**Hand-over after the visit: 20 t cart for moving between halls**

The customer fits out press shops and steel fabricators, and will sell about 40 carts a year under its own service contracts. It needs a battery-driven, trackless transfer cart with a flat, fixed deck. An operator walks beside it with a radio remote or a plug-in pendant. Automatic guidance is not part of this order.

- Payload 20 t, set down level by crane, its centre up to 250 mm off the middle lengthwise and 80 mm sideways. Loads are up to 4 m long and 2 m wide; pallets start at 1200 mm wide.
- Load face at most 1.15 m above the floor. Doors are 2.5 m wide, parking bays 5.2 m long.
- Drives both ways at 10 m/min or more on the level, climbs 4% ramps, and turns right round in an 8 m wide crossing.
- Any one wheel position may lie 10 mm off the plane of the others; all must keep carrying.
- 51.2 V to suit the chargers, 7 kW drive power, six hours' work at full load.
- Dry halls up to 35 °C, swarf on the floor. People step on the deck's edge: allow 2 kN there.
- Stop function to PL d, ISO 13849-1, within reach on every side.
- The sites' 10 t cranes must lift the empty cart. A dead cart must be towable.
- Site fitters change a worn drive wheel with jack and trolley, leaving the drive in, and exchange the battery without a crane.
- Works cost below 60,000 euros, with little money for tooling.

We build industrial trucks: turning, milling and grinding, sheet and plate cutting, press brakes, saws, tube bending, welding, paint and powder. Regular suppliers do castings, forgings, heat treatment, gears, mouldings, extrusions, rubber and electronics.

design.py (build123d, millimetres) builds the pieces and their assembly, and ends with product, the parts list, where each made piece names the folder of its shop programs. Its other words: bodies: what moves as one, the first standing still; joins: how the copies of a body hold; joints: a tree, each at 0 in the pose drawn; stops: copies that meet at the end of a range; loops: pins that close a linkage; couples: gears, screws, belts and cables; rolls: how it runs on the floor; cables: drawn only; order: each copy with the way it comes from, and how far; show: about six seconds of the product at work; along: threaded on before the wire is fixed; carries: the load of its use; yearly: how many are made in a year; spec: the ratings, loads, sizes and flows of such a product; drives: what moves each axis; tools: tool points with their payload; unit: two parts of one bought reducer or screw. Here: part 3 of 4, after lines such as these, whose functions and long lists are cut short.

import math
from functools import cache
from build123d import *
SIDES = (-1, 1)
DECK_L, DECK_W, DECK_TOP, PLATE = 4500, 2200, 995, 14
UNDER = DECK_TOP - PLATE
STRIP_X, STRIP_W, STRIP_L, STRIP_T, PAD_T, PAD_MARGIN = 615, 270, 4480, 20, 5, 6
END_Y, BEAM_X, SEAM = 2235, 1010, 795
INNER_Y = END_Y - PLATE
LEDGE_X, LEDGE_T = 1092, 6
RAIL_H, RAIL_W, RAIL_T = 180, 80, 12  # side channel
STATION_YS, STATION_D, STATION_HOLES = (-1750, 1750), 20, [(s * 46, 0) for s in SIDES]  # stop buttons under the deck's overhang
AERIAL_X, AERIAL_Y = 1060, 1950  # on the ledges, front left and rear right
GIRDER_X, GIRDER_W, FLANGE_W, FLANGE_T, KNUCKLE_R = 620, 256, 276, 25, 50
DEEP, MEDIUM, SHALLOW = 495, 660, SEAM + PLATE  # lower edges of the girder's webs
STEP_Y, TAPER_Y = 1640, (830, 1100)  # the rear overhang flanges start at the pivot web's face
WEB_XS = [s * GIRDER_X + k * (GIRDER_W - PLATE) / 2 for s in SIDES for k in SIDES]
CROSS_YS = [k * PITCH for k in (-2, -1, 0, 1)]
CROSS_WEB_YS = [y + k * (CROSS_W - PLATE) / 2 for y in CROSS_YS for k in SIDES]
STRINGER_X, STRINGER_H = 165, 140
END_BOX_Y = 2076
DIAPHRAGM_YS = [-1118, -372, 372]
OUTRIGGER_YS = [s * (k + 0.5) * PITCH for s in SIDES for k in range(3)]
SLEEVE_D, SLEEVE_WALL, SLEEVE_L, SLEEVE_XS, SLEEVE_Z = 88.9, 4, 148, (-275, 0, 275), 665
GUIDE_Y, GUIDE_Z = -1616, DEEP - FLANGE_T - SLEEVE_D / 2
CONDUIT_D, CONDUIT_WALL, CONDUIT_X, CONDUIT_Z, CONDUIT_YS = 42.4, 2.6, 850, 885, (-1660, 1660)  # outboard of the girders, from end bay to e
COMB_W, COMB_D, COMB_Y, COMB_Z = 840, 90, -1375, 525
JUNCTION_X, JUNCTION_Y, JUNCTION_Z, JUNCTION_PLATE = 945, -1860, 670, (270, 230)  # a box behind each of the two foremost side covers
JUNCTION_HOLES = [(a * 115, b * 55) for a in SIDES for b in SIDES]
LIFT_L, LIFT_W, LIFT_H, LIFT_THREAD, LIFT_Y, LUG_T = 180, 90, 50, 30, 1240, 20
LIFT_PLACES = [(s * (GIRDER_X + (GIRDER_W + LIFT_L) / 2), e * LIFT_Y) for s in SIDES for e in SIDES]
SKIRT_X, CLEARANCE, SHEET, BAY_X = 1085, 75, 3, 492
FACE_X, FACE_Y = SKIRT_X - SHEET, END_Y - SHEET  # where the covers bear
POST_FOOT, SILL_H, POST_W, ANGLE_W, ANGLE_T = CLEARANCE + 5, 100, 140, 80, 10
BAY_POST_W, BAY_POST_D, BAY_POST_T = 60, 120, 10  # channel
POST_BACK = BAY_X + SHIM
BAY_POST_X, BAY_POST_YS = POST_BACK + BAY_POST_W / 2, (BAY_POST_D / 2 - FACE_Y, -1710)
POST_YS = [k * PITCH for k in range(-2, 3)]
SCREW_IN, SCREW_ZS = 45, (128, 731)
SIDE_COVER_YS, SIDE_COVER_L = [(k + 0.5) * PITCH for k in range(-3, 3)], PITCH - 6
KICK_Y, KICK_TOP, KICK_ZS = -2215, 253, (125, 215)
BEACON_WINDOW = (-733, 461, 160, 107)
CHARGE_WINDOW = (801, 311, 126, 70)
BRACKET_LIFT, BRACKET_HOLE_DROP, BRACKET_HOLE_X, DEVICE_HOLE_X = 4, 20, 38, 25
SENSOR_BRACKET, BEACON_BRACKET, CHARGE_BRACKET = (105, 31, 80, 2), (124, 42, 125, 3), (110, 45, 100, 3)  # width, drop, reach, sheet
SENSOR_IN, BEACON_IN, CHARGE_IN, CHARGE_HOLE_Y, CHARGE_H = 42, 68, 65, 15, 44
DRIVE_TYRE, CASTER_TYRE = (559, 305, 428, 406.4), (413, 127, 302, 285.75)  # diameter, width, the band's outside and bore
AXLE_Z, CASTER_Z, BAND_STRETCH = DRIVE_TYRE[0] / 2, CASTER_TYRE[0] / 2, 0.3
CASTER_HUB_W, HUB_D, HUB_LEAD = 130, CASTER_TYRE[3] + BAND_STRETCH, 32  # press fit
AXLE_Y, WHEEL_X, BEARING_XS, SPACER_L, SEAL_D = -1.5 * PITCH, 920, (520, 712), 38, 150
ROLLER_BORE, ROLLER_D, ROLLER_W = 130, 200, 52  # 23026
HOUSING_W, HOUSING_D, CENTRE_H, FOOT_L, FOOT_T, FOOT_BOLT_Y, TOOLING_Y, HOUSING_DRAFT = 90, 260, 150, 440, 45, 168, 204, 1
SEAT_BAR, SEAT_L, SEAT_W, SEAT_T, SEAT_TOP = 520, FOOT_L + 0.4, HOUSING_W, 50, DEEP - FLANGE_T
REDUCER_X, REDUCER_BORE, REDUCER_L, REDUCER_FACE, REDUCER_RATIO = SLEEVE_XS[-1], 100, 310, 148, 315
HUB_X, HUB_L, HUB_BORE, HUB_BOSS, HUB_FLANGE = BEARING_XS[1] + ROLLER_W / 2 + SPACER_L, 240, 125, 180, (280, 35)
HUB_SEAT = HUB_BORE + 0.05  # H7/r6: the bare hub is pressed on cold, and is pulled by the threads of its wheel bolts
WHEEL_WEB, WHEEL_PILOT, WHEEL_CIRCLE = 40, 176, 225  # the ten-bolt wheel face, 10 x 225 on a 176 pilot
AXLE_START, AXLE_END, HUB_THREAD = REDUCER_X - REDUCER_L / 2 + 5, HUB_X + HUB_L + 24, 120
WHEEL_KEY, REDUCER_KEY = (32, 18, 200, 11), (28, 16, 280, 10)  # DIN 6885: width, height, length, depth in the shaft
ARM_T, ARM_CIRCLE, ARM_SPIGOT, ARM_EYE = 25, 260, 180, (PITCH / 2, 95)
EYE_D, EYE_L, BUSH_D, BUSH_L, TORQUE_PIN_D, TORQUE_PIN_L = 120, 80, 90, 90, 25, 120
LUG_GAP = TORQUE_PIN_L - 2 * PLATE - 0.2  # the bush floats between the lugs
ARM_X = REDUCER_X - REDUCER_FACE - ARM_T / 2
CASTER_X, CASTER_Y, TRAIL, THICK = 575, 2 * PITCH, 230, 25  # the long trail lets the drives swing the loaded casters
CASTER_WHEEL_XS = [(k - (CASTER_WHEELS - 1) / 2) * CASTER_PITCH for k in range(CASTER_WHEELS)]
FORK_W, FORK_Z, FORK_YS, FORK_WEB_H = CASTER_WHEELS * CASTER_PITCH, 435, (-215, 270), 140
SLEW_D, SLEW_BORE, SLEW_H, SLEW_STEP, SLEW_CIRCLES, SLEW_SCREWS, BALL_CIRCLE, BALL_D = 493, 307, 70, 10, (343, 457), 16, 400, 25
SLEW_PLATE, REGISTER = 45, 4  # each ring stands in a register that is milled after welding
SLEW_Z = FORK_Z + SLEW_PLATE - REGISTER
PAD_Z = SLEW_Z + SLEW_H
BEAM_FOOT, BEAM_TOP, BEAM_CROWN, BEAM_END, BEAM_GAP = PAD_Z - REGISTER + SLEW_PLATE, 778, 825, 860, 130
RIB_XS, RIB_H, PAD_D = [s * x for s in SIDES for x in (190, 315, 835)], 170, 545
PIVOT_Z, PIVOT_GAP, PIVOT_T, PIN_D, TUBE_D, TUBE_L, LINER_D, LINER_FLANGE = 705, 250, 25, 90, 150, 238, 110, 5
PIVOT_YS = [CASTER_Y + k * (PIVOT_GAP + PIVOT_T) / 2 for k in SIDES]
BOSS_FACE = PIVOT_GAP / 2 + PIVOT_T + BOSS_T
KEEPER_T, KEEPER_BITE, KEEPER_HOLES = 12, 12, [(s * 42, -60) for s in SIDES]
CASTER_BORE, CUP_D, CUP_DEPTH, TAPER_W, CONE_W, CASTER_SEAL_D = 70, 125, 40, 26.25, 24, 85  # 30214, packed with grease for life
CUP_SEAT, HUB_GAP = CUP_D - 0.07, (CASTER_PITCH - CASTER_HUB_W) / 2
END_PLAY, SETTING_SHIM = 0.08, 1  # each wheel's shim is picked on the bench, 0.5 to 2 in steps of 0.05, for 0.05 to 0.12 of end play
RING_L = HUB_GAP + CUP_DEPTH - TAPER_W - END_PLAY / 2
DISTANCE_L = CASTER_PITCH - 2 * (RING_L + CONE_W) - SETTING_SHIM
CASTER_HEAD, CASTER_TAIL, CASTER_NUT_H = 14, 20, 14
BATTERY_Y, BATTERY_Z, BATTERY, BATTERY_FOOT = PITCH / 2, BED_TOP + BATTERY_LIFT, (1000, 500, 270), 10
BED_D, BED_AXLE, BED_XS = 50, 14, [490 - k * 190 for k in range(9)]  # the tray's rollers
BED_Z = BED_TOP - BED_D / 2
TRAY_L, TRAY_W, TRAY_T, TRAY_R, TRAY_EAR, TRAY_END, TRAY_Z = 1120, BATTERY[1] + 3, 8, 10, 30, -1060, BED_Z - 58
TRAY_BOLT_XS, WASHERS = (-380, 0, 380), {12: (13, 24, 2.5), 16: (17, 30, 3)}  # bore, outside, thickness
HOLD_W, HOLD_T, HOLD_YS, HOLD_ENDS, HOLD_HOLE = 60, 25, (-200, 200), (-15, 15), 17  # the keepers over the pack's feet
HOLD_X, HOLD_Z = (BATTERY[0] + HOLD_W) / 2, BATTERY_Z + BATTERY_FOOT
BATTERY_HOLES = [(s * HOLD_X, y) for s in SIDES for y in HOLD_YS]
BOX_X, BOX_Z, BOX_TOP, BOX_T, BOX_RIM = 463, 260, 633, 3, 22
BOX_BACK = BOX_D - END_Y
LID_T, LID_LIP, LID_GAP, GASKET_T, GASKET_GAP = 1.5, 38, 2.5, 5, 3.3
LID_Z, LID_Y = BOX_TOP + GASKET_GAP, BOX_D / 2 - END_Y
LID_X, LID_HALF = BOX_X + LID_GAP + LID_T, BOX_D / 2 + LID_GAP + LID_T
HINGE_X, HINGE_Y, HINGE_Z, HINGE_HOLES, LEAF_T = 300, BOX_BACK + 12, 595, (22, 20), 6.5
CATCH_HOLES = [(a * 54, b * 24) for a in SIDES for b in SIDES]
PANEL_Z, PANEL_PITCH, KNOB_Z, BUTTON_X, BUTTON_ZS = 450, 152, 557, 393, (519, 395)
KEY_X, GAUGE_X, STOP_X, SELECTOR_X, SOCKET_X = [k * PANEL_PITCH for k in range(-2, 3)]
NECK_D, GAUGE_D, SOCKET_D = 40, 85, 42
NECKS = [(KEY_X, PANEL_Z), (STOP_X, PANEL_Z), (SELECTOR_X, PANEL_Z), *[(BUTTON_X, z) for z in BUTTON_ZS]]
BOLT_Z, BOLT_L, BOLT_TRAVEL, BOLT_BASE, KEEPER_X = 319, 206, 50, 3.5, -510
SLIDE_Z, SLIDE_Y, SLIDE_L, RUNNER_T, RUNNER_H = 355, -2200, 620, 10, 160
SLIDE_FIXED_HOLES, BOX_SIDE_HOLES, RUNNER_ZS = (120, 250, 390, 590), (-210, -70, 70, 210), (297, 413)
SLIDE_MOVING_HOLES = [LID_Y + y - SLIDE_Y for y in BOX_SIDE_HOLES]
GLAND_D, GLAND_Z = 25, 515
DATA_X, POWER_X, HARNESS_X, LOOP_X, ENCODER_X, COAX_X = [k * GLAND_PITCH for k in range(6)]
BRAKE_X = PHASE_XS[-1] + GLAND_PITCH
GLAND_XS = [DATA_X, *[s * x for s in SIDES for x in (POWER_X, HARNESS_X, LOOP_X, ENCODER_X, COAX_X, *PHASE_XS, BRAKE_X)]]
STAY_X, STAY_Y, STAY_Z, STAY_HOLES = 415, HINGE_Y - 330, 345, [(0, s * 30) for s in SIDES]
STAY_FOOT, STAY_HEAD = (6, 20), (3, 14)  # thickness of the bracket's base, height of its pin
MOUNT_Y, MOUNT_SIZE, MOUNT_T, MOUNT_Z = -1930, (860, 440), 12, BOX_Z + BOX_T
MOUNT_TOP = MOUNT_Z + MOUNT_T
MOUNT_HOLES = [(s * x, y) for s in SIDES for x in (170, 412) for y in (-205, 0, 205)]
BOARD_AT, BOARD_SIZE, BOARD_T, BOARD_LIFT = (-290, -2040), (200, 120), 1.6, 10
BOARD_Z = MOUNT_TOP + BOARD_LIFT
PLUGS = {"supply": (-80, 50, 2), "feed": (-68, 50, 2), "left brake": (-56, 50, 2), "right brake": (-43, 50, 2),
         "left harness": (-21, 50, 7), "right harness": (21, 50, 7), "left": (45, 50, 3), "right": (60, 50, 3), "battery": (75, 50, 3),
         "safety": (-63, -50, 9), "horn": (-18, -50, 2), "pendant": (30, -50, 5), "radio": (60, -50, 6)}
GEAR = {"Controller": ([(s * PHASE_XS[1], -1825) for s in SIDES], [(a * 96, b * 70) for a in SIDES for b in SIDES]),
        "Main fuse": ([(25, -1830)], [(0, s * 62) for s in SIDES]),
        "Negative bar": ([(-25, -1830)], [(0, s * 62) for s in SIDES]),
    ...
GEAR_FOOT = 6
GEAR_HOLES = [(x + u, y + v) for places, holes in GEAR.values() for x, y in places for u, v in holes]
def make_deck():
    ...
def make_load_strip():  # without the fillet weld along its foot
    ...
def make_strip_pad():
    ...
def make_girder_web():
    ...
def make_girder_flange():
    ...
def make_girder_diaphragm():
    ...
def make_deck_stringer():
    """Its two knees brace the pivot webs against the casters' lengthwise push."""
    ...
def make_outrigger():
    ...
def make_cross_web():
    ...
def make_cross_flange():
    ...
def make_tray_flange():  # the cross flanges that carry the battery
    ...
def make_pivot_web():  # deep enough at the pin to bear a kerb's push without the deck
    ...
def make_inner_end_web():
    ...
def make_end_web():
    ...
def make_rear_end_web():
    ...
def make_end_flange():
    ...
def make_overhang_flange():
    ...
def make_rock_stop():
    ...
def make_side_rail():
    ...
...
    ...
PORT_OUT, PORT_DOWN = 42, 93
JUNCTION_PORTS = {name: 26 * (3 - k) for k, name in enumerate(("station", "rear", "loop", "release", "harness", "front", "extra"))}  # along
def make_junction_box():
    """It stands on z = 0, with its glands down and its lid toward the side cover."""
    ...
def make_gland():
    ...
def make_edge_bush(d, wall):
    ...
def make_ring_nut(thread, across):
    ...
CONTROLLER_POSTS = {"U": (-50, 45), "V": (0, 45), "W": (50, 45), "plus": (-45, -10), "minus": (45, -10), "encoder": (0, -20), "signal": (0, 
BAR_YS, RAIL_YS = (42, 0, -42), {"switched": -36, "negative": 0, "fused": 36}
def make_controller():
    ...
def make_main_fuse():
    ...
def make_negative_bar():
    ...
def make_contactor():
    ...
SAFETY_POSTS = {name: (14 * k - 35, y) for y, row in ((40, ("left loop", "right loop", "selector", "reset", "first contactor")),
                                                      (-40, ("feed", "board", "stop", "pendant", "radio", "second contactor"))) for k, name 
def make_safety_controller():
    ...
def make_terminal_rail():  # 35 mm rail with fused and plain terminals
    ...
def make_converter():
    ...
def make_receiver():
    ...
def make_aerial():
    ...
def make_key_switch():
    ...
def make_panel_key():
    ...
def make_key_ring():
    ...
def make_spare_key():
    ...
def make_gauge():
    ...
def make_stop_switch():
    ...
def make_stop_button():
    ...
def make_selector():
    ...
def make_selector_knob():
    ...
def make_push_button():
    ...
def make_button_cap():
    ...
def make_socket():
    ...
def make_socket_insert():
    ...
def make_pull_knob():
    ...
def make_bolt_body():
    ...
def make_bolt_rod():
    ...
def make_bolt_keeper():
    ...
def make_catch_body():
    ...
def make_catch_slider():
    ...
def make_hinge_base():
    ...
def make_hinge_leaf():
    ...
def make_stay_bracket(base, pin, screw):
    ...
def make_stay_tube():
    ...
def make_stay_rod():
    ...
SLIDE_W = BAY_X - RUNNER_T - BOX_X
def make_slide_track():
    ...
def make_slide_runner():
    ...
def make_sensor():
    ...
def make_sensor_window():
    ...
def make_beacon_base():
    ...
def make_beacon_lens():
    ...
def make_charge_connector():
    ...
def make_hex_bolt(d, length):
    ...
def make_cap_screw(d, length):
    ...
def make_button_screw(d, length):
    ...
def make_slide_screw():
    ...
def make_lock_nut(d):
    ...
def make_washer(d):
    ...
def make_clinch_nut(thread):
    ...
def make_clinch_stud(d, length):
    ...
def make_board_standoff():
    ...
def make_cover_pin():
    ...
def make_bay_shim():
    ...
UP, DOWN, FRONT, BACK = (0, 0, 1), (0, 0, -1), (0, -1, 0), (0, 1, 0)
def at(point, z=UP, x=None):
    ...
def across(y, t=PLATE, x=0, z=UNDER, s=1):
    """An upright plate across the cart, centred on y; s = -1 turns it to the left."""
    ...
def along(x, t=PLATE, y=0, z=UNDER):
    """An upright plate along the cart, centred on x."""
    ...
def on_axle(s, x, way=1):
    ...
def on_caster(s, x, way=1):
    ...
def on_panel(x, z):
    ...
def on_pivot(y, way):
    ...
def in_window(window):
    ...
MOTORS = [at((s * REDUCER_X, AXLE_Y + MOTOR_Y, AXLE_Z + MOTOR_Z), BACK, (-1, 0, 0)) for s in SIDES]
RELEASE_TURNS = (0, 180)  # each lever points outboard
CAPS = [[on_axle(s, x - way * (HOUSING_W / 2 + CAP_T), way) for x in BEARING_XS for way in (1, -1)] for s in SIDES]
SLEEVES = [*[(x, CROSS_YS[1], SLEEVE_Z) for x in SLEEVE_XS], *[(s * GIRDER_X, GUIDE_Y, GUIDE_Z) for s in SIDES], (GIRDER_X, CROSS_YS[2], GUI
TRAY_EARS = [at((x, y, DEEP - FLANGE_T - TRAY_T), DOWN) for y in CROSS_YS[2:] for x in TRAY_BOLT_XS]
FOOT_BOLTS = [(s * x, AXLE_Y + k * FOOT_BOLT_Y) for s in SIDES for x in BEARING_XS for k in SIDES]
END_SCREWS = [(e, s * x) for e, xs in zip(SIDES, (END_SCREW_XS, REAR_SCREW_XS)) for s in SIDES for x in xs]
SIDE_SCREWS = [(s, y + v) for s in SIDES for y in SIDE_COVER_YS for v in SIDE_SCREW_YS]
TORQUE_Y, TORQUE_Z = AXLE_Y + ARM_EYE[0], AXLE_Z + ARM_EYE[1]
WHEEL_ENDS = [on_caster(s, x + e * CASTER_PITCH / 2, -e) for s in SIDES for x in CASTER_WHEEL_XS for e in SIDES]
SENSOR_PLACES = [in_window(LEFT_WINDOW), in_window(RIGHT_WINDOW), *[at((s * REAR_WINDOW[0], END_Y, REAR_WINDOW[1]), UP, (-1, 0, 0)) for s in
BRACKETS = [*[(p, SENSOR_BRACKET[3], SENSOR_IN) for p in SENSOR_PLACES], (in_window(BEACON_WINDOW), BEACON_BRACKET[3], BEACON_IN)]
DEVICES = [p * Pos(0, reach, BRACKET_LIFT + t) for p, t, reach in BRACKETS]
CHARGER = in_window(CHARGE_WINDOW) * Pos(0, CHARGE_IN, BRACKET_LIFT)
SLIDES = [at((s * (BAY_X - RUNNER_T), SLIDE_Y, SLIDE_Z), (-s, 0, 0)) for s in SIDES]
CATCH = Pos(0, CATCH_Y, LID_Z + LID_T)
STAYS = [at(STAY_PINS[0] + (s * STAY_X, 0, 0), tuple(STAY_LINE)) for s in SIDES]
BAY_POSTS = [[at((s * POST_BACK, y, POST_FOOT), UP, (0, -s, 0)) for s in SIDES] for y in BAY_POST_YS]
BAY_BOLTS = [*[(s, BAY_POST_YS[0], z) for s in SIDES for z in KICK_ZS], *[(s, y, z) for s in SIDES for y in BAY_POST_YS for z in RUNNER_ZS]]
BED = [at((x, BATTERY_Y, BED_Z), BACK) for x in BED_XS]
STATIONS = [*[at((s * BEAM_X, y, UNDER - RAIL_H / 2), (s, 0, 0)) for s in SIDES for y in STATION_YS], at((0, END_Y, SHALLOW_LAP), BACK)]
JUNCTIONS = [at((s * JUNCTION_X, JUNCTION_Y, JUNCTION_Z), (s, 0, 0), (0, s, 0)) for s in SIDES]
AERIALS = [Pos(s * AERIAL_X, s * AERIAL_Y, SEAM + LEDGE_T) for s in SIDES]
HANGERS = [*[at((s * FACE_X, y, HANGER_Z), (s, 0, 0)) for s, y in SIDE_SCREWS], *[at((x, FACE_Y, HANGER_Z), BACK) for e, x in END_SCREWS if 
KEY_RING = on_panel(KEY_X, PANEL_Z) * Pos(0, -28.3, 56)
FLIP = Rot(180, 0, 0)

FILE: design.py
if __name__ == "__main__":
    assembly = Compound(children=[
        Pos(0, 0, UNDER) * make_deck(),  # Deck-1
        *[Pos(s * STRIP_X, 0, DECK_TOP) * make_load_strip() for s in SIDES],  # Load strip
        *[Pos(s * STRIP_X, 0, DECK_TOP + STRIP_T) * make_strip_pad() for s in SIDES],  # Strip pad
        *[along(x) * make_girder_web() for x in WEB_XS],  # Girder web
        *[Pos(s * GIRDER_X, 0, DEEP) * make_girder_flange() for s in SIDES],  # Girder flange
        *[across(y, x=s * GIRDER_X, z=(UNDER + DEEP) / 2) * make_girder_diaphragm() for s in SIDES for y in DIAPHRAGM_YS],  # Girder diaphragm
        *[along(s * STRINGER_X) * make_deck_stringer() for s in SIDES],  # Deck stringer
        *[across(y, x=s * (GIRDER_X + GIRDER_W / 2), s=s) * make_outrigger() for s in SIDES for y in OUTRIGGER_YS],  # Outrigger
        *[across(y) * make_cross_web() for y in CROSS_WEB_YS],  # Cross web
        *[Pos(0, y, DEEP - FLANGE_T) * make_cross_flange() for y in CROSS_YS[:2]],  # Cross flange
        *[Pos(0, y, DEEP - FLANGE_T) * make_tray_flange() for y in CROSS_YS[2:]],  # Tray flange
        *[across(y, PIVOT_T) * make_pivot_web() for y in PIVOT_YS],  # Pivot web
        *[on_pivot(k * BOSS_FACE, -k) * make_pivot_boss() for k in SIDES],  # Pivot boss
        *[across(s * (END_BOX_Y + PLATE / 2)) * make_inner_end_web() for s in SIDES],  # Inner end web
        across(PLATE / 2 - END_Y, z=(UNDER + SEAM) / 2) * make_end_web(),  # End web-1
        across(END_Y - PLATE / 2, z=(UNDER + SEAM) / 2) * make_rear_end_web(),  # Rear end web-1
        *[Pos(0, s * (INNER_Y + END_BOX_Y) / 2, SEAM) * make_end_flange() for s in SIDES],  # End flange
        *[Pos(s * GIRDER_X, e * (END_BOX_Y + STEP_Y) / 2, SEAM) * make_overhang_flange() for s in SIDES for e in SIDES],  # Overhang flange
        *[Pos(s * GIRDER_X, CASTER_Y, SEAM) * make_rock_stop() for s in SIDES],  # Rock stop
        *[at((s * BEAM_X, 0, UNDER - RAIL_H / 2), BACK, (0, 0, -s)) * make_side_rail() for s in SIDES],  # Side rail
        *[at((s * BEAM_X, 0, SEAM), UP, (0, -s, 0)) * make_ledge() for s in SIDES],  # Ledge
        *[Pos(x, y, UNDER - LIFT_H) * make_lifting_block() for x, y in LIFT_PLACES],  # Lifting block
        *[along(s * STRINGER_X, LUG_T, END_Y, (UNDER + SEAM) / 2) * make_towing_lug() for s in SIDES],  # Towing lug
        *[along(s * (FACE_X - PLATE / 2), y=y, z=(SEAM + SILL_TOP) / 2) * make_side_post() for s in SIDES for y in POST_YS],  # Side post
        across(FACE_Y - PLATE / 2, z=(SEAM + SILL_TOP) / 2) * make_side_post(),  # Side post-11
        *[along(s * (FACE_X - PLATE / 2), z=POST_FOOT + SILL_H / 2) * make_side_sill() for s in SIDES],  # Side sill
        *[along(s * (FACE_X - PLATE / 2), z=POST_FOOT + SILL_H / 2) * make_short_sill() for s in SIDES],  # Short sill
        across(FACE_Y - PLATE / 2, z=POST_FOOT + SILL_H / 2) * make_rear_sill(),  # Rear sill-1
        *[across(PLATE / 2 - FACE_Y, x=s * sum(FRONT_SILL_XS) / 2, z=POST_FOOT + SILL_H / 2) * make_front_sill() for s in SIDES],  # Front sill
        *[at((s * FACE_X, e * FACE_Y, POST_FOOT), UP, (-s, 0, 0) if s == e else (0, -e, 0)) * make_corner_post() for s in SIDES for e in SIDES],  # Corner post
        *[p * make_bay_post() for p in BAY_POSTS[0]],  # Bay post
        *[p * make_inner_bay_post() for p in BAY_POSTS[1]],  # Inner bay post
        *[at((s * x, AXLE_Y, SEAT_TOP), DOWN, BACK) * make_wheel_seat() for s in SIDES for x in BEARING_XS],  # Wheel seat
        *[along(s * (ARM_X + k * (LUG_GAP + PLATE) / 2), PLATE, TORQUE_Y, TORQUE_Z) * make_torque_lug() for s in SIDES for k in SIDES],  # Torque lug
        *[at((x, y - SLEEVE_L / 2, z), BACK) * make_cable_sleeve() for x, y, z in SLEEVES],  # Cable sleeve
        *[at((s * CONDUIT_X, CONDUIT_YS[0], CONDUIT_Z), BACK) * make_conduit() for s in SIDES],  # Conduit
        Pos(0, COMB_ROOT + COMB_D / 2, COMB_Z) * make_cable_comb(),  # Cable comb-1
        *[along(s * (JUNCTION_X - LEDGE_T / 2), LEDGE_T, JUNCTION_Y, JUNCTION_MIDDLE) * make_junction_plate() for s in SIDES],  # Junction plate
        *[at((x, y + e * SLEEVE_L / 2, z), (0, e, 0)) * make_edge_bush(SLEEVE_D, SLEEVE_WALL) for e in SIDES for x, y, z in SLEEVES],  # Sleeve bush
        *[at((s * CONDUIT_X, y, CONDUIT_Z), (0, e, 0)) * make_edge_bush(CONDUIT_D, CONDUIT_WALL) for e, y in zip(SIDES, CONDUIT_YS) for s in SIDES],  # Conduit bush

        *[on_axle(s, AXLE_START) * make_drive_axle() for s in SIDES],  # Drive axle
        *[on_axle(s, WHEEL_KEY_X) * Pos(HUB_SEAT / 2 - WHEEL_KEY[3], 0) * make_key(*WHEEL_KEY) for s in SIDES],  # Wheel key
        *[on_axle(s, REDUCER_X) * Pos(REDUCER_BORE / 2 - REDUCER_KEY[3], 0) * make_key(*REDUCER_KEY) for s in SIDES],  # Reducer key
        *[on_axle(s, HUB_X) * make_drive_hub() for s in SIDES],  # Drive hub
        *[on_axle(s, WHEEL_X) * make_wheel_centre() for s in SIDES],  # Wheel centre
        *[on_axle(s, WHEEL_X) * make_tyre(*DRIVE_TYRE) for s in SIDES],  # Drive tyre
        *[on_axle(s, WHEEL_X) * make_tyre_band(*DRIVE_TYRE) for s in SIDES],  # Drive tyre band
        *[on_axle(s, WHEEL_X + WHEEL_WEB / 2) * Pos(*h) * make_hex_bolt(20, 70) for s in SIDES for h in WHEEL_HOLES],  # Wheel bolt
        *[on_axle(s, x + k * ROLLER_W / 2, k) * make_axle_sleeve() for s in SIDES for k, x in zip(SIDES, BEARING_XS)],  # Axle sleeve
        *[on_axle(s, INNER_NUT_X, -1) * make_locknut(ROLLER_BORE, 175, 21) for s in SIDES],  # Axle locknut
        *[on_axle(s, OUTER_NUT_X) * make_locknut(HUB_THREAD, 155, 20) for s in SIDES],  # Hub locknut
        *[on_axle(s, x) * make_roller_inner() for s in SIDES for x in BEARING_XS],  # Roller bearing inner ring
        *[on_axle(s, x) * make_roller_outer() for s in SIDES for x in BEARING_XS],  # Roller bearing outer ring
        *[on_axle(s, BEARING_XS[1] + k * ROLLER_W / 2, k) * make_locating_ring() for s in SIDES for k in SIDES],  # Locating ring
        *[on_axle(s, x) * make_bearing_housing() for s in SIDES for x in BEARING_XS],  # Bearing housing
        *[p * make_seal_cap() for caps in CAPS for p in caps],  # Seal cap
        *[p * Pos(0, 0, CAP_LIP) * make_lip_seal(SEAL_D, SEAL_D + 20) for caps in CAPS for p in caps],  # Axle seal
        *[p * Pos(*h) * FLIP * make_hex_bolt(10, 30) for caps in CAPS for p in caps for h in CAP_HOLES],  # Cap bolt
        *[at((s * x, AXLE_Y, AXLE_Z + CENTRE_H), UP, BACK) * make_housing_shim() for s in SIDES for x in BEARING_XS],  # Housing shim
        *[at((x, y, AXLE_Z + CENTRE_H - FOOT_T), DOWN) * make_hex_bolt(24, 80) for x, y in FOOT_BOLTS],  # Housing bolt
        *[at((s * x, AXLE_Y, AXLE_Z - HOUSING_D / 2 + SPOT_DEPTH), DOWN) * make_angle_nipple() for s in SIDES for x in BEARING_XS],  # Housing nipple
        *[Pos(s * REDUCER_X, AXLE_Y, AXLE_Z) * make_reducer_housing() for s in SIDES],  # Reducer housing
        *[on_axle(s, REDUCER_X) * make_reducer_output() for s in SIDES],  # Reducer output
        *[p * make_reducer_input() for p in MOTORS],  # Reducer input
        *[on_axle(s, REDUCER_X - REDUCER_L / 2 - END_PLATE_T) * make_end_plate() for s in SIDES],  # End plate
        *[on_axle(s, REDUCER_X - REDUCER_L / 2 - END_PLATE_T, -1) * make_hex_bolt(20, 50) for s in SIDES],  # End bolt
        *[along(s * ARM_X, ARM_T, AXLE_Y, AXLE_Z) * make_torque_arm() for s in SIDES],  # Torque arm
        *[at((s * (ARM_X - ARM_T / 2), AXLE_Y + y, AXLE_Z + z), (-s, 0, 0)) * make_cap_screw(16, 50) for s in SIDES for y, z in ARM_HOLES],  # Arm screw
        *[at((s * (ARM_X - EYE_L / 2), TORQUE_Y, TORQUE_Z), (s, 0, 0)) * make_arm_eye() for s in SIDES],  # Arm eye
        *[at((s * ARM_X, TORQUE_Y, TORQUE_Z), (s, 0, 0)) * make_arm_bush() for s in SIDES],  # Arm bush
        *[at((s * (ARM_X + LUG_GAP / 2 + PLATE), TORQUE_Y, TORQUE_Z), (s, 0, 0)) * make_torque_bolt() for s in SIDES],  # Torque bolt
        *[at((s * (ARM_X + LUG_GAP / 2 + PLATE - TORQUE_PIN_L), TORQUE_Y, TORQUE_Z), (-s, 0, 0)) * make_lock_nut(20) for s in SIDES],  # Torque nut
        *[p * make_motor_housing() for p in MOTORS],  # Motor housing
        *[p * make_motor_stator() for p in MOTORS],  # Motor stator
        *[p * make_motor_rotor() for p in MOTORS],  # Motor rotor
        *[p * Pos(0, 0, z) * make_motor_bearing() for p in MOTORS for z in (16, 272)],  # Motor bearing
        *[p * make_brake_hub() for p in MOTORS],  # Brake hub
        *[p * make_brake_disc() for p in MOTORS],  # Brake disc
        *[p * make_brake_plate() for p in MOTORS],  # Brake pressure plate
        *[p * make_brake_coil() for p in MOTORS],  # Brake coil
        *[p * Rot(0, 0, turn) * make_brake_release() for p, turn in zip(MOTORS, RELEASE_TURNS)],  # Brake release
        *[p * Rot(0, 0, turn) * make_release_switch() for p, turn in zip(MOTORS, RELEASE_TURNS)],  # Release switch
        *[p * Pos(0, 0, 406) * make_motor_fan() for p in MOTORS],  # Motor fan
        *[p * make_fan_cowl() for p in MOTORS],  # Fan cowl
        *[p * make_encoder_body() for p in MOTORS],  # Encoder body
        *[p * make_encoder_disc() for p in MOTORS],  # Encoder disc
        *[p * Pos(*h, 16) * make_hex_bolt(12, 35) for p in MOTORS for h in MOTOR_HOLES],  # Motor bolt

        *[across(CASTER_Y + k * (BEAM_GAP + THICK) / 2, THICK, z=PIVOT_Z) * make_balance_plate() for k in SIDES],  # Balance plate
        *[along(x, PLATE, CASTER_Y, BEAM_FOOT + RIB_H / 2) * make_balance_rib() for x in RIB_XS],  # Balance rib
        *[Pos(s * sum(TOP_FLANGE_XS) / 2, CASTER_Y, BEAM_FOOT + RIB_H) * make_balance_top_flange() for s in SIDES],  # Balance top flange
        Pos(0, CASTER_Y, BEAM_FOOT - PLATE) * make_balance_bottom_flange(),  # Balance bottom flange-1
        *[Pos(s * CASTER_X, CASTER_Y, PAD_Z - REGISTER) * make_caster_pad() for s in SIDES],  # Caster pad
        on_pivot(-TUBE_L / 2, 1) * make_pivot_tube(),  # Pivot tube-1
        *[on_pivot(k * (TUBE_L / 2 + LINER_FLANGE), -k) * make_pivot_bush() for k in SIDES],  # Pivot bush
        at((0, CASTER_Y, PIVOT_Z - TUBE_D / 2), DOWN) * make_grease_nipple(),  # Grease nipple-1
        on_pivot(BOSS_FACE - PIN_SLOT, 1) * make_pivot_pin(),  # Pivot pin-1
        on_pivot(BOSS_FACE, 1) * make_pin_keeper(),  # Pin keeper-1
        *[on_pivot(BOSS_FACE + KEEPER_T, 1) * Pos(*h) * make_hex_bolt(12, 35) for h in KEEPER_HOLES],  # Keeper bolt
        *[Pos(s * CASTER_X, CASTER_Y, SLEW_Z) * make_slewing_inner() for s in SIDES],  # Slewing inner ring
        *[Pos(s * CASTER_X, CASTER_Y, SLEW_Z) * make_slewing_outer() for s in SIDES],  # Slewing outer ring
        *[Pos(s * CASTER_X + x, CASTER_Y + y, PAD_Z - SLEW_STEP) * make_cap_screw(16, 90) for s in SIDES for x, y in SLEW_HOLES[0]],  # Fork screw
        *[Pos(s * CASTER_X + x, CASTER_Y + y, BEAM_FOOT) * make_cap_screw(16, 70) for s in SIDES for x, y in SLEW_HOLES[1]],  # Pad screw
        *[Pos(s * CASTER_X, CASTER_Y, FORK_Z) * make_fork_plate() for s in SIDES],  # Fork plate
        *[along(s * CASTER_X + k * (FORK_W + THICK) / 2, THICK, CASTER_Y + TRAIL, CASTER_Z) * make_fork_leg() for s in SIDES for k in SIDES],  # Fork leg
        *[across(CASTER_Y, PLATE, s * CASTER_X, FORK_Z - FORK_WEB_H / 2) * make_fork_web() for s in SIDES],  # Fork web
        *[on_caster(s, -CASTER_SHANK / 2 - CASTER_HEAD) * make_caster_axle() for s in SIDES],  # Caster axle
        *[on_caster(s, CASTER_SHANK / 2) * make_locknut(CASTER_BORE, 92, CASTER_NUT_H) for s in SIDES],  # Caster locknut
        *[on_caster(s, x - CASTER_HUB_W / 2) * make_caster_hub() for s in SIDES for x in CASTER_WHEEL_XS],  # Caster hub
        *[on_caster(s, x) * make_tyre(*CASTER_TYRE) for s in SIDES for x in CASTER_WHEEL_XS],  # Caster tyre
        *[on_caster(s, x) * make_tyre_band(*CASTER_TYRE) for s in SIDES for x in CASTER_WHEEL_XS],  # Caster tyre band
        *[on_caster(s, x - (DISTANCE_L + SETTING_SHIM) / 2) * make_distance_tube() for s in SIDES for x in CASTER_WHEEL_XS],  # Distance tube
        *[on_caster(s, x + (DISTANCE_L - SETTING_SHIM) / 2) * make_bearing_shim() for s in SIDES for x in CASTER_WHEEL_XS],  # Bearing shim
        *[p * make_seal_ring() for p in WHEEL_ENDS],  # Seal ring
        *[p * Pos(0, 0, RING_L) * make_bearing_cone() for p in WHEEL_ENDS],  # Bearing cone
        *[p * Pos(0, 0, RING_L + END_PLAY / 2) * make_bearing_cup() for p in WHEEL_ENDS],  # Bearing cup
        *[p * Pos(0, 0, HUB_GAP + 1) * make_lip_seal(CASTER_SEAL_D, CUP_D) for p in WHEEL_ENDS],  # Caster seal

        Pos(0, BATTERY_Y, TRAY_Z) * make_battery_tray(),  # Battery tray-1
        *[p * make_bed_roller() for p in BED],  # Bed roller
        *[p * make_bed_axle() for p in BED],  # Bed axle
        *[at((x, BATTERY_Y + e * (TRAY_W / 2 + TRAY_T), BED_Z), (0, e, 0)) * make_button_screw(8, 20) for e in SIDES for x in BED_XS],  # Bed screw
        Pos(0, BATTERY_Y, BATTERY_Z) * make_battery(),  # Battery-1
        *[Pos(s * HOLD_X, BATTERY_Y, HOLD_Z) * make_battery_keeper() for s in SIDES],  # Battery keeper
        *[at((x, BATTERY_Y + e * (TRAY_W / 2 + TRAY_T), z), (0, e, 0)) * make_hex_bolt(10, 25) for e in SIDES for x, z in HOLD_BOLTS],  # Tray wall bolt
        *[Pos(x, BATTERY_Y + y, HOLD_Z + HOLD_T) * make_washer(12) for x, y in BATTERY_HOLES],  # Battery washer
        *[Pos(x, BATTERY_Y + y, HOLD_Z + HOLD_T + WASHERS[12][2]) * make_hex_bolt(12, 40) for x, y in BATTERY_HOLES],  # Battery bolt
        *[p * make_washer(16) for p in TRAY_EARS],  # Tray washer
        *[p * Pos(0, 0, WASHERS[16][2]) * make_hex_bolt(16, 35) for p in TRAY_EARS],  # Tray bolt
        *[p * make_junction_box() for p in JUNCTIONS],  # Junction box
        *[p * Pos(*h, GEAR_FOOT) * make_button_screw(6, 12) for p in JUNCTIONS for h in JUNCTION_HOLES],  # Junction screw
        *[at((x, COMB_Y, COMB_Z), DOWN) * make_gland() for x in GLAND_XS],  # Comb gland
        *[Pos(x, COMB_Y, COMB_Z + LEDGE_T) * make_ring_nut(GLAND_D, 32) for x in GLAND_XS],  # Comb gland nut
        *[p * make_stop_station() for p in STATIONS],  # Stop station
        *[p * make_station_button() for p in STATIONS],  # Emergency stop mushroom
        *[p * Pos(*h, 4) * make_button_screw(5, 12) for p in STATIONS for h in STATION_HOLES],  # Station screw
        *[p * make_aerial() for p in AERIALS],  # Aerial
        *[p * Pos(0, 0, -LEDGE_T) * FLIP * make_ring_nut(GLAND_D, 32) for p in AERIALS],  # Aerial nut

        across(SHEET / 2 - END_Y, SHEET, z=0) * make_left_cover(),  # Left cover-1
        across(SHEET / 2 - END_Y, SHEET, z=0) * make_right_cover(),  # Right cover-1
        *[across(END_Y - SHEET / 2, SHEET, z=0, s=s) * make_rear_cover() for s in SIDES],  # Rear cover
        *[along(s * (SKIRT_X - SHEET / 2), SHEET, y, 0) * make_side_cover() for s in SIDES for y in SIDE_COVER_YS],  # Side cover
        *[p * make_cover_pin() for p in HANGERS],  # Cover pin
        *[at((x, e * END_Y, z), (0, e, 0)) * make_button_screw(10, 16) for e, x in END_SCREWS for z in SCREW_ZS],  # End cover screw
        *[at((s * SKIRT_X, y, z), (s, 0, 0)) * make_button_screw(10, 16) for s, y in SIDE_SCREWS for z in SCREW_ZS],  # Side cover screw
        at((0, KICK_Y, CLEARANCE), BACK) * make_kick_plate(),  # Kick plate-1
        *[at((s * BAY_X, y, z), (s, 0, 0), (0, 0, -s)) * make_bay_shim() for s, y, z in BAY_BOLTS],  # Bay shim
        *[at((s * (POST_BACK + BAY_POST_T), y, z), (s, 0, 0)) * make_hex_bolt(10, 30) for s, y, z in BAY_BOLTS[:4]],  # Kick bolt
        *[at((s * (BAY_X - SHEET), BAY_POST_YS[0], z), (-s, 0, 0)) * make_lock_nut(10) for s in SIDES for z in KICK_ZS],  # Kick nut
        *[p * make_sensor_bracket() for p in SENSOR_PLACES],  # Sensor bracket
        in_window(BEACON_WINDOW) * make_beacon_bracket(),  # Beacon bracket-1
        in_window(CHARGE_WINDOW) * make_charge_bracket(),  # Charge bracket-1
        *[p * at((k * BRACKET_HOLE_X, -t, -BRACKET_HOLE_DROP), FRONT) * make_button_screw(5, 10) for p, t, _ in BRACKETS for k in SIDES],  # Bracket screw
        *[p * at((k * BRACKET_HOLE_X, SHEET, -BRACKET_HOLE_DROP), BACK) * make_clinch_nut(5) for p, _, _ in BRACKETS for k in SIDES],  # Cover nut
        *[p * at((k * DEVICE_HOLE_X, reach, BRACKET_LIFT), DOWN) * make_button_screw(5, 16) for p, _, reach in BRACKETS for k in SIDES],  # Device screw
        *[p * make_sensor() for p in DEVICES[:4]],  # Obstacle sensor
        *[p * make_sensor_window() for p in DEVICES[:4]],  # Sensor window
        DEVICES[4] * make_beacon_base(),  # Beacon base-1
        DEVICES[4] * make_beacon_lens(),  # Beacon lens-1
        CHARGER * make_charge_connector(),  # Charging connector-1
        *[CHARGER * Pos(0, k * CHARGE_HOLE_Y, CHARGE_H) * make_hex_bolt(6, 55) for k in SIDES],  # Connector bolt

        *[CHARGER * Pos(0, k * CHARGE_HOLE_Y, -CHARGE_BRACKET[3]) * FLIP * make_clinch_nut(6) for k in SIDES],  # Connector nut
        on_panel(KEEPER_X - 14, BOLT_Z) * make_bolt_keeper(),  # Bolt keeper-1
        *[on_panel(x, z) * Pos(0, 0, BOLT_BASE) * make_button_screw(4, 12) for x, z in KEEPER_SCREWS],  # Keeper screw

        *[at((s * (BAY_X - RUNNER_T), SLIDE_Y, SLIDE_Z), (s, 0, 0)) * make_runner_rail() for s in SIDES],  # Runner rail
        *[at((s * (POST_BACK + BAY_POST_T), y, z), (s, 0, 0)) * make_hex_bolt(10, 20) for s, y, z in BAY_BOLTS[4:]],  # Runner bolt
        *[p * make_slide_track() for p in SLIDES],  # Slide track
        *[p * make_slide_runner() for p in SLIDES],  # Slide runner
        *[p * Pos(x, 0, -RUNNER_T) * FLIP * make_slide_screw() for p in SLIDES for x in SLIDE_FIXED_HOLES],  # Track screw
        *[p * Pos(x, 0, SLIDE_W + BOX_T) * make_button_screw(6, 10) for p in SLIDES for x in SLIDE_MOVING_HOLES],  # Runner screw
        Pos(0, -END_Y, BOX_Z) * make_box_shell(),  # Box shell-1
        *[at((s * BOX_X, LID_Y, BOX_Z), (-s, 0, 0), (0, -s, 0)) * make_box_side() for s in SIDES],  # Box side
        Pos(0, LID_Y, LID_Z) * make_lid(),  # Lid-1
        Pos(0, LID_Y, LID_Z - GASKET_T) * make_lid_gasket(),  # Lid gasket-1
        CATCH * make_catch_body(),  # Catch body-1
        CATCH * make_catch_slider(),  # Catch slider-1
        *[CATCH * Pos(*h, BOLT_BASE) * make_button_screw(4, 8) for h in CATCH_HOLES],  # Catch screw
        *[CATCH * Pos(*h, -LID_T) * FLIP * make_clinch_nut(4) for h in CATCH_HOLES],  # Catch nut
        *[Pos(s * HINGE_X, HINGE_Y, HINGE_Z) * make_hinge_base() for s in SIDES],  # Hinge base
        *[Pos(s * HINGE_X, HINGE_Y, HINGE_Z) * make_hinge_leaf() for s in SIDES],  # Hinge leaf
        *[at((x, y - t, z), FRONT) * make_clinch_nut(5) for y, t, places in HINGE_FACES for x, z in places],  # Clinch nut
        *[at((x, BOX_BACK + LEAF_T, z), BACK) * make_button_screw(5, 12) for x, z in BOX_CLINCHES],  # Hinge screw
        *[at((x, LID_Y + LID_HALF + LEAF_T, z), BACK) * make_button_screw(5, 10) for x, z in LID_CLINCHES],  # Leaf screw
        *[at((s * STAY_X, BOX_BACK - BOX_T, STAY_Z), FRONT) * make_stay_bracket(*STAY_FOOT, 5) for s in SIDES],  # Stay foot
        *[p * make_stay_tube() for p in STAYS],  # Stay tube
        *[p * make_stay_rod() for p in STAYS],  # Stay rod
        *[at((s * STAY_X, STAY_Y, LID_Z), DOWN) * make_stay_bracket(*STAY_HEAD, 5.5) for s in SIDES],  # Stay head
        *[at((x, BOX_BACK, z), BACK) * make_button_screw(5, 10) for x, z in STAY_SCREWS],  # Stay screw
        *[at((x, y, LID_Z + LID_T), DOWN) * make_clinch_stud(5, 12) for x, y in STAY_STUDS],  # Stay stud
        *[at((x, y, LID_Z - STAY_HEAD[0]), DOWN) * make_lock_nut(5) for x, y in STAY_STUDS],  # Stay nut
        on_panel(KEY_X, PANEL_Z) * make_key_switch(),  # Key switch-1
        on_panel(KEY_X, PANEL_Z) * make_panel_key(),  # Panel key-1
        KEY_RING * make_key_ring(),  # Key ring-1
        KEY_RING * at((0, -14.3, 0), (1, 0, 0), DOWN) * make_spare_key(),  # Spare key-1
        on_panel(GAUGE_X, PANEL_Z) * make_gauge(),  # Charge gauge-1
        on_panel(GAUGE_X, PANEL_Z) * Pos(0, 0, -BOX_T) * FLIP * make_ring_nut(GAUGE_D, 95),  # Gauge nut-1
        on_panel(STOP_X, PANEL_Z) * make_stop_switch(),  # Emergency stop switch-1
        on_panel(STOP_X, PANEL_Z) * make_stop_button(),  # Emergency stop button-1
        on_panel(SELECTOR_X, PANEL_Z) * make_selector(),  # Selector-1
        on_panel(SELECTOR_X, PANEL_Z) * make_selector_knob(),  # Selector knob-1
        *[on_panel(BUTTON_X, z) * make_push_button() for z in BUTTON_ZS],  # Push button
        *[on_panel(BUTTON_X, z) * make_button_cap() for z in BUTTON_ZS],  # Button cap
        *[on_panel(x, z) * Pos(0, 0, -BOX_T) * FLIP * make_ring_nut(NECK_D, 50) for x, z in NECKS],  # Neck nut
        on_panel(SOCKET_X, PANEL_Z) * make_socket(),  # Pendant socket-1
        on_panel(SOCKET_X, PANEL_Z) * make_socket_insert(),  # Socket insert-1
        on_panel(0, KNOB_Z) * make_pull_knob(),  # Pull knob-1
        on_panel(0, KNOB_Z) * Pos(0, 0, -BOX_T) * FLIP * make_lock_nut(12),  # Knob nut-1
        on_panel(-BOX_X, BOLT_Z) * make_bolt_body(),  # Bolt body-1
        on_panel(-BOX_X, BOLT_Z) * make_bolt_rod(),  # Bolt rod-1
        *[on_panel(x, z) * Pos(0, 0, BOLT_BASE) * make_button_screw(4, 10) for x, z in PANEL_SCREWS],  # Panel screw
        *[on_panel(x, z) * Pos(0, 0, -BOX_T) * FLIP * make_clinch_nut(4) for x, z in PANEL_SCREWS],  # Panel nut
        *[at((x, BOX_BACK, GLAND_Z), BACK) * make_gland() for x in GLAND_XS],  # Box gland
        *[at((x, BOX_BACK - BOX_T, GLAND_Z), FRONT) * make_ring_nut(GLAND_D, 32) for x in GLAND_XS],  # Box gland nut
        Pos(0, MOUNT_Y, MOUNT_Z) * make_mounting_plate(),  # Mounting plate-1
        *[at((x, MOUNT_Y + y, BOX_Z), DOWN) * make_button_screw(6, 12) for x, y in MOUNT_HOLES],  # Plate screw
        *[Pos(*p, MOUNT_TOP) * make_controller() for p in GEAR["Controller"][0]],  # Motor controller
        Pos(*GEAR["Main fuse"][0][0], MOUNT_TOP) * make_main_fuse(),  # Main fuse-1
        Pos(*GEAR["Negative bar"][0][0], MOUNT_TOP) * make_negative_bar(),  # Negative bar-1
        *[Pos(*p, MOUNT_TOP) * make_contactor() for p in GEAR["Contactor"][0]],  # Contactor
        Pos(*GEAR["Safety controller"][0][0], MOUNT_TOP) * make_safety_controller(),  # Safety controller-1
        Pos(*GEAR["Terminal rail"][0][0], MOUNT_TOP) * make_terminal_rail(),  # Terminal rail-1
        Pos(*GEAR["Converter"][0][0], MOUNT_TOP) * make_converter(),  # Converter-1
        Pos(*GEAR["Receiver"][0][0], MOUNT_TOP) * make_receiver(),  # Radio receiver-1
        *[Pos(*h, MOUNT_TOP + GEAR_FOOT) * make_button_screw(6, 16) for h in GEAR_HOLES],  # Switchgear screw
        *[Pos(x, MOUNT_Y + y, MOUNT_TOP) * make_board_standoff() for x, y in MOUNT_STANDOFFS],  # Board standoff
        Pos(*BOARD_AT, BOARD_Z) * make_logic_board(),  # Logic board-1
        *[Pos(x, MOUNT_Y + y, BOARD_Z + BOARD_T) * make_button_screw(3, 8) for x, y in MOUNT_STANDOFFS],  # Board screw
    ])


# Cables


def cable(d, finish, *legs):
    """A cable through the corners of its (body, corners) legs, with round bends."""
    corners = [(body, Vector(*p)) for body, points in legs for p in points]
    ways = [(b - a).normalized() for (_, a), (_, b) in zip(corners, corners[1:])]
    through = [(*corners[0], ways[0])]
    for (body, p), a, b in zip(corners[1:], ways, ways[1:]):
        cut = max(3.3 * d, 25) * math.tan(math.radians(a.get_angle(b)) / 2)
        through += [(body, p - a * cut, a), (body, p + b * cut, b)] if cut > 2 else [(body, p, b)]
    through.append((*corners[-1], ways[-1]))
    return {"d": d, "finish": f"{finish} rubber", "through": [[body, [round(v, 2) for v in p], [round(v, 4) for v in way]] for body, p, way in through]}


def post(unit, x, y, height, k=0):
    u, v = GEAR[unit][0][k]
    return (u + x, v + y, MOUNT_TOP + height)


def controller(k, name):
    return post("Controller", *CONTROLLER_POSTS[name], 82, k)


def safety(name):
    return post("Safety controller", *SAFETY_POSTS[name], 100)


def plug(name):
    return (BOARD_AT[0] + PLUGS[name][0], BOARD_AT[1] + PLUGS[name][1], BOARD_Z + BOARD_T + 9)


def raised(point, z):
    return (*point[:2], z)


def link(d, finish, a, b, z):
    """From one terminal of the mounting plate up to z, across, and down to another."""
    return cable(d, finish, ("drawer", [a, raised(a, z), raised(b, z), b]))


def panel_lead(d, finish, x, z, depth, to):
    """From the back of a panel fitting across and down to a terminal."""
    return cable(d, finish, ("drawer", [(x, depth - END_Y, z), (x, depth - END_Y + 2 * d + 22, z), raised(to, z), to]))


LOOP_Z, LOOP_Y = 135, BOX_BACK + 85


def down_to(end, *over):
    """From a gland across the drawer, and down to a terminal."""
    return [*[raised(p, GLAND_Z) for p in (*over, end)], end]


def over_to(x, end, z):
    """From a gland up over the others' leads, across the drawer at z, and down to a terminal."""
    return [(x, BOX_BACK - 45, GLAND_Z), (x, BOX_BACK - 150, z), raised(end, z), end]


def to_drawer(d, finish, route, x, inside):
    """Along the frame, down through the comb, round the slack loop, and through its gland into the drawer."""
    return cable(d, finish, ("frame", [*route, (x, COMB_Y, route[-1][2]), (x, COMB_Y, COMB_Z), (x, COMB_Y, LOOP_Z)]),
                 ("drawer", [(x, LOOP_Y, LOOP_Z), (x, LOOP_Y, GLAND_Z), (x, BOX_BACK, GLAND_Z), *inside]))


# Each cable's lane through the guide under a girder: its height in the bore, and where it rises behind the first cross beam
LANES = {"coax": (31, -1392), "harness": (20, -1379), "charge plus": (7, -1364), "charge minus": (-9, -1347), "loop": (-21, -1333), "release": (-30, -1323)}
RISER_X = COMB_W / 2 + 32


def guide(s, lane, start, top):
    """From a point in a front side bay into its lane, through the guide, under the first cross beam and up behind it."""
    z, y = GUIDE_Z + LANES[lane][0], LANES[lane][1]
    return [raised(start, z), (s * GIRDER_X, start[1], z), (s * GIRDER_X, CROSS_YS[0], z), (s * RISER_X, CROSS_YS[0], z), (s * RISER_X, y, z), (s * RISER_X, y, top)]


def port(s, name):
    return (s * (JUNCTION_X + PORT_OUT), JUNCTION_Y + JUNCTION_PORTS[name], JUNCTION_Z - PORT_DOWN)


def from_port(s, name, x):
    """Down from a junction box's gland, and inboard under its plate."""
    start = port(s, name)
    return [start, raised(start, start[2] - 50), (s * x, start[1], start[2] - 50)]


def through_guide(s, name, top):
    return [port(s, name), *guide(s, name, port(s, name), top)]


def to_front(finish, s, name, end):
    """From a junction box to a device in an end cover."""
    return cable(6, finish, ("frame", [*from_port(s, name, abs(end[0])), (end[0], end[1] + 60, end[2]), end]))


def conduit(s, out, up, front, back):
    """Through a conduit from y = front to y = back; out and up are the cable's place in the bore."""
    return [(s * (CONDUIT_X + out), y, CONDUIT_Z + up) for y in (front, back)]


def to_rear(s, end):
    """From a junction box to a sensor in a rear cover; behind the conduit it runs straight, too short to sag into the caster's sweep."""
    front, back = port(s, "rear")[1], CONDUIT_YS[1] + 40
    return cable(6, "black", ("frame", [*from_port(s, "rear", CONDUIT_X), *conduit(s, 0, -8, front, back), (end[0], end[1] - 40, end[2]), end]))


def station(n, aside, depth=16):
    """A point behind a stop station, in line with one of the two cables in its spigot."""
    return point(STATIONS[n], aside, 0, -depth)


def stop_ring(k, s):
    """One side's half of the ring: junction box, front station, rear station, and the station on the far end."""
    front, rear, last, down = 2 * k, 2 * k + 1, len(STATIONS) - 1, SEAM - 40
    return [cable(7, "yellow", ("frame", route)) for route in (
        [*from_port(s, "station", BEAM_X - 120), station(front, -4, 120), station(front, -4)],
        [station(front, 4), *conduit(s, 8, 6, station(front, 4)[1], station(rear, -4)[1]), station(rear, -4)],
        [station(rear, 4), station(rear, 4, 110), raised(station(rear, 4, 110), down), raised(station(last, 4 * s, 220), down),
         station(last, 4 * s, 220), station(last, 4 * s)])]


def from_aerial(k):
    """The front aerial's lead drops straight to the guide; the rear one's comes through the conduit."""
    foot, low, y = point(AERIALS[k], 0, 0, -14), SEAM - 75, AERIAL_Y - 120
    route = [foot, raised(foot, low), (CONDUIT_X - 8, y, low), *conduit(1, -8, 6, y, 70 - y)] if k else [foot]
    return route + guide(SIDES[k], "coax", route[-1], SEAM - 75)


def terminal(name, k):
    return post("Terminal rail", 12 * (k % 3 - 1), RAIL_YS[name] + 16 * (k // 3) - 8, 52)


def point(place, x, y, z):
    return tuple((place * Pos(x, y, z)).position)


def from_motor(k, x, y, z, level):
    """Up from a motor's terminal and forward through the second cross beam."""
    start = point(MOTORS[k], x, y, z)
    return [start, raised(start, level), (start[0], CROSS_YS[1] - 150, level)]


def from_release(k, s):
    """From the switch of a brake's lever forward through the second cross beam and the guide, to that side's junction box."""
    start, level, lane = point(MOTORS[k], -s * SWITCH_X, 0, SWITCH_PLUG), SLEEVE_Z - 20, s * (REDUCER_X + 20)
    behind = (start[0], start[1] + 40, level)
    return [start, raised(behind, start[2]), behind, (start[0], CROSS_YS[1] + 200, level), (lane, CROSS_YS[1] + 120, level), (lane, CROSS_YS[1] - 150, level),
            *through_guide(s, "release", level)[::-1]]


def to_charger(finish, name, x, top):
    """From the battery over the motors' leads, and through the guide to the charging connector."""
    end = point(CHARGER, x, 45, 14)
    return cable(14, finish, ("frame", [*from_battery(name), (x + 60, AXLE_Y, top), *guide(1, name, (end[0], JUNCTION_Y - 110 - x), top)[:0:-1],
                                        (end[0], end[1] + 70, end[2]), end]))


def from_battery(name):
    """From a plug on the battery's end through the guide under the right girder, inward and up, and through the second cross beam."""
    v, u, up = BATTERY_LEADS[name]
    low, high, turn = GUIDE_Z + up, SLEEVE_Z + up, CROSS_YS[2] - 170 - u
    return [(BATTERY_PLUG_X, BATTERY_Y + v, low), (GIRDER_X + u, BATTERY_Y + v, low), (GIRDER_X + u, turn, low), (COMB_W / 2, turn, low),
            (u, turn, high), (u, CROSS_YS[1] - 150, high)]


SENSOR_PLUGS = [point(p, 0, 48, 24) for p in DEVICES[:4]]
FUSE_IN, FUSE_OUT = post("Main fuse", 0, BAR_YS[0], 50), post("Main fuse", 0, BAR_YS[2], 50)
NEGATIVES = [post("Negative bar", 0, y, 50) for y in BAR_YS]
CONTACTOR_INS, CONTACTOR_OUTS, CONTACTOR_COILS = [[post("Contactor", *p, 100, k) for k in (0, 1)] for p in ((-28, 0), (28, 0), (0, -18))]
HANDS = ("left", "right")
AERIAL_POSTS, PENDANT_PLUG = [post("Receiver", s * 35, 50, 72) for s in SIDES], plug("pendant")
CONVERTER_PLUS, CONVERTER_MINUS = [post("Converter", s * 14, 58, 50) for s in SIDES]
STOP_IN = (STOP_X + 8, 110 - END_Y, PANEL_Z + 7)
LOWEST, LOW, MIDDLE, HIGH, HIGHEST = [MOUNT_TOP + h for h in (80, 135, 150, 210, 255)]  # where the wires cross the drawer

# Rails: 51.2 V from the battery, 170 A rated and 250 A fused, on 50 mm2: the pack's own fuse, the panel's emergency disconnect, main fuse,
#   two contactors in series, both controllers, negative bar. With the disconnect pressed, all behind it is dead, the main fuse too.
#   Main fuse, 6 A terminal fuse, key switch, switched block: this feeds the converter, the gauge and the controllers' key inputs, through which
#   they precharge. Converter and gauge return by the negative block. 24 V, 8 A, from the converter to the logic board, and on to the safety controller;
#   5 V, 0.1 A, on the logic board.
# Stop function, category 3, PL d: it lies in the safety controller, and no part of it passes through the logic board's processor or the selector.
#   Outputs: one relay for each contactor's coil, and two in series for the brakes' only feed (24 V, 3.4 A). The contactors' mirror contacts
#   are read back before each start, and the logic board reads the brakes' feed and switches their returns.
#   Emergency stops, each on two channels with their own test pulses, in both modes, and latched until the reset button is pressed and let go:
#   - the panel button's two auxiliary contacts;
#   - the ring: out on the left loop cable, through the left brake's release switch, the five stop stations and the right brake's release switch,
#     and back on the right loop cable, so that its two ends never share a sheath;
#   - the pendant's stop button whenever the pendant is plugged in, which a bridge in its plug tells; plugging and unplugging are stops as well;
#   - the receiver's two stop relays. Only in pendant mode, and with the transmitter switched off, is a reset taken while they are open.
#   The pendant's enabling switch has two inputs of its own: letting it go stops the cart, and needs no reset.
#   The selector only picks whose direction buttons count. An obstacle sensor that trips drops the outputs too; after a reset the cart may back away.
#   The charging pilot keeps them off. A freed brake also sounds the horns, by its switch's third contact.
# Motors: 85 A rms, 170 A peak, each on three 25 mm2 leads from its controller; its encoder goes to the same controller.
# Brakes, 1.7 A each: a two-core cable of its own from each to the logic board, with no other live core in it.
# Beacon, horns, four obstacle sensors and the charging pilot: each side's junction box, its 7-core harness, logic board, where the sensors' and
#   the pilot's lines branch off to the safety controller.
# Horn button and the direction buttons of pendant and receiver: logic board. Controllers and battery: CAN. Aerials: low-loss coax to the receiver.
# The motor fans sit on the rotors. The charging connector has its own 50 mm2 pair, behind the battery's own fuse.
# Battery, motor, terminal, key, gauge and converter input wires have one core; every other cable carries its own return. The frame carries no current.
# Glands and their nuts are split, so that the leads go in and come out with their lugs and plugs on.
CABLES = [
    to_drawer(14, "red", from_battery("plus"), POWER_X, [(POWER_X, MOUNT_Y, GLAND_Z), (STOP_IN[0], STOP_IN[1] + 70, STOP_IN[2]), STOP_IN]),
    to_drawer(14, "black", from_battery("minus"), -POWER_X, down_to(NEGATIVES[0], (-POWER_X, BOX_BACK - 40))),
    to_drawer(9, "purple", from_battery("data"), DATA_X, down_to(plug("battery"), (DATA_X, MOUNT_Y))),
    *[to_drawer(11, "orange", from_motor(k, -e * MOTOR_POST_X, MOTOR_BOX[1], MOTOR_BOX[0], SLEEVE_Z), controller(k, phase)[0], down_to(controller(k, phase)))
      for k in (0, 1) for e, phase in zip((-1, 0, 1), "UVW")],
    *[lead for k, (s, hand) in enumerate(zip(SIDES, HANDS)) for lead in (
        to_drawer(9, "green", from_motor(k, 0, 42, ENCODER_PLUG, SLEEVE_Z + 29), s * ENCODER_X,
                  down_to(controller(k, "encoder"), (s * ENCODER_X, controller(k, "encoder")[1]))),
        to_drawer(9, "black", from_motor(k, 0, 112, BRAKE_PLUG, SLEEVE_Z + 18), s * BRAKE_X, over_to(s * BRAKE_X, plug(f"{hand} brake"), GLAND_Z + 60)),
        to_drawer(10, "black", from_aerial(k), s * COAX_X, over_to(s * COAX_X, AERIAL_POSTS[k], GLAND_Z + 40)),
        to_drawer(10, "grey", through_guide(s, "harness", SEAM), s * HARNESS_X, over_to(s * HARNESS_X, plug(f"{hand} harness"), GLAND_Z + 20)),
        to_drawer(9, "yellow", through_guide(s, "loop", SEAM - 55), s * LOOP_X, over_to(s * LOOP_X, safety(f"{hand} loop"), GLAND_Z + 75) if k else
                  down_to(safety(f"{hand} loop"), (s * LOOP_X, BOX_BACK - 40))),
        cable(7, "yellow", ("frame", from_release(k, s))), *stop_ring(k, s),
        to_front("black", s, "front", SENSOR_PLUGS[k]), to_rear(s, SENSOR_PLUGS[2 + k]))],
    to_front("black", -1, "extra", point(DEVICES[4], 0, 72, 9)),
    to_front("grey", 1, "extra", point(CHARGER, 0, 45, 34)),
    to_charger("red", "charge plus", 22, SEAM - 20),
    to_charger("black", "charge minus", -22, SEAM - 38),
    panel_lead(14, "red", STOP_X - 8, PANEL_Z - 7, 110, FUSE_IN),
    link(14, "red", FUSE_OUT, CONTACTOR_INS[0], MIDDLE + 20),
    link(14, "red", CONTACTOR_OUTS[0], CONTACTOR_INS[1], MIDDLE),
    *[link(14, "red", CONTACTOR_OUTS[1], controller(k, "plus"), z) for k, z in ((0, HIGH), (1, MIDDLE))],
    *[link(14, "black", NEGATIVES[k + 1], controller(k, "minus"), z) for k, z in ((0, LOW), (1, HIGHEST))],
    link(4, "red", FUSE_OUT, terminal("fused", 5), LOWEST),
    link(4, "blue", NEGATIVES[2], terminal("negative", 5), LOWEST),
    *[panel_lead(4, "red", KEY_X + 6 * s, PANEL_Z, 70, terminal(name, 0)) for s, name in zip(SIDES, ("fused", "switched"))],
    *[panel_lead(4, colour, GAUGE_X + 10 * s, PANEL_Z - 15, 55, terminal(name, 1)) for s, colour, name in zip(SIDES, ("blue", "red"), ("negative", "switched"))],
    *[link(4, "red", terminal("switched", 3 + k), controller(k, "key"), HIGH - 15) for k in (0, 1)],
    link(4, "red", terminal("switched", 2), CONVERTER_PLUS, LOW - 10),
    link(4, "blue", terminal("negative", 2), CONVERTER_MINUS, HIGH + 15),
    link(6, "blue", post("Converter", 0, -58, 50), plug("supply"), LOW - 20),
    *[link(6, "yellow", coil, safety(f"{name} contactor"), z) for coil, name, z in zip(CONTACTOR_COILS, ("first", "second"), (HIGH + 20, MIDDLE + 5))],
    link(9, "grey", safety("board"), plug("safety"), HIGHEST + 20),
    link(6, "yellow", safety("feed"), plug("feed"), MIDDLE + 15),
    *[link(6, "purple", controller(k, "signal"), plug(HANDS[k]), z) for k, z in ((0, HIGH + 10), (1, HIGHEST - 5))],
    panel_lead(6, "yellow", STOP_X - 8, PANEL_Z + 10, 110, safety("stop")),
    panel_lead(6, "grey", SELECTOR_X, PANEL_Z + 10, 70, safety("selector")),
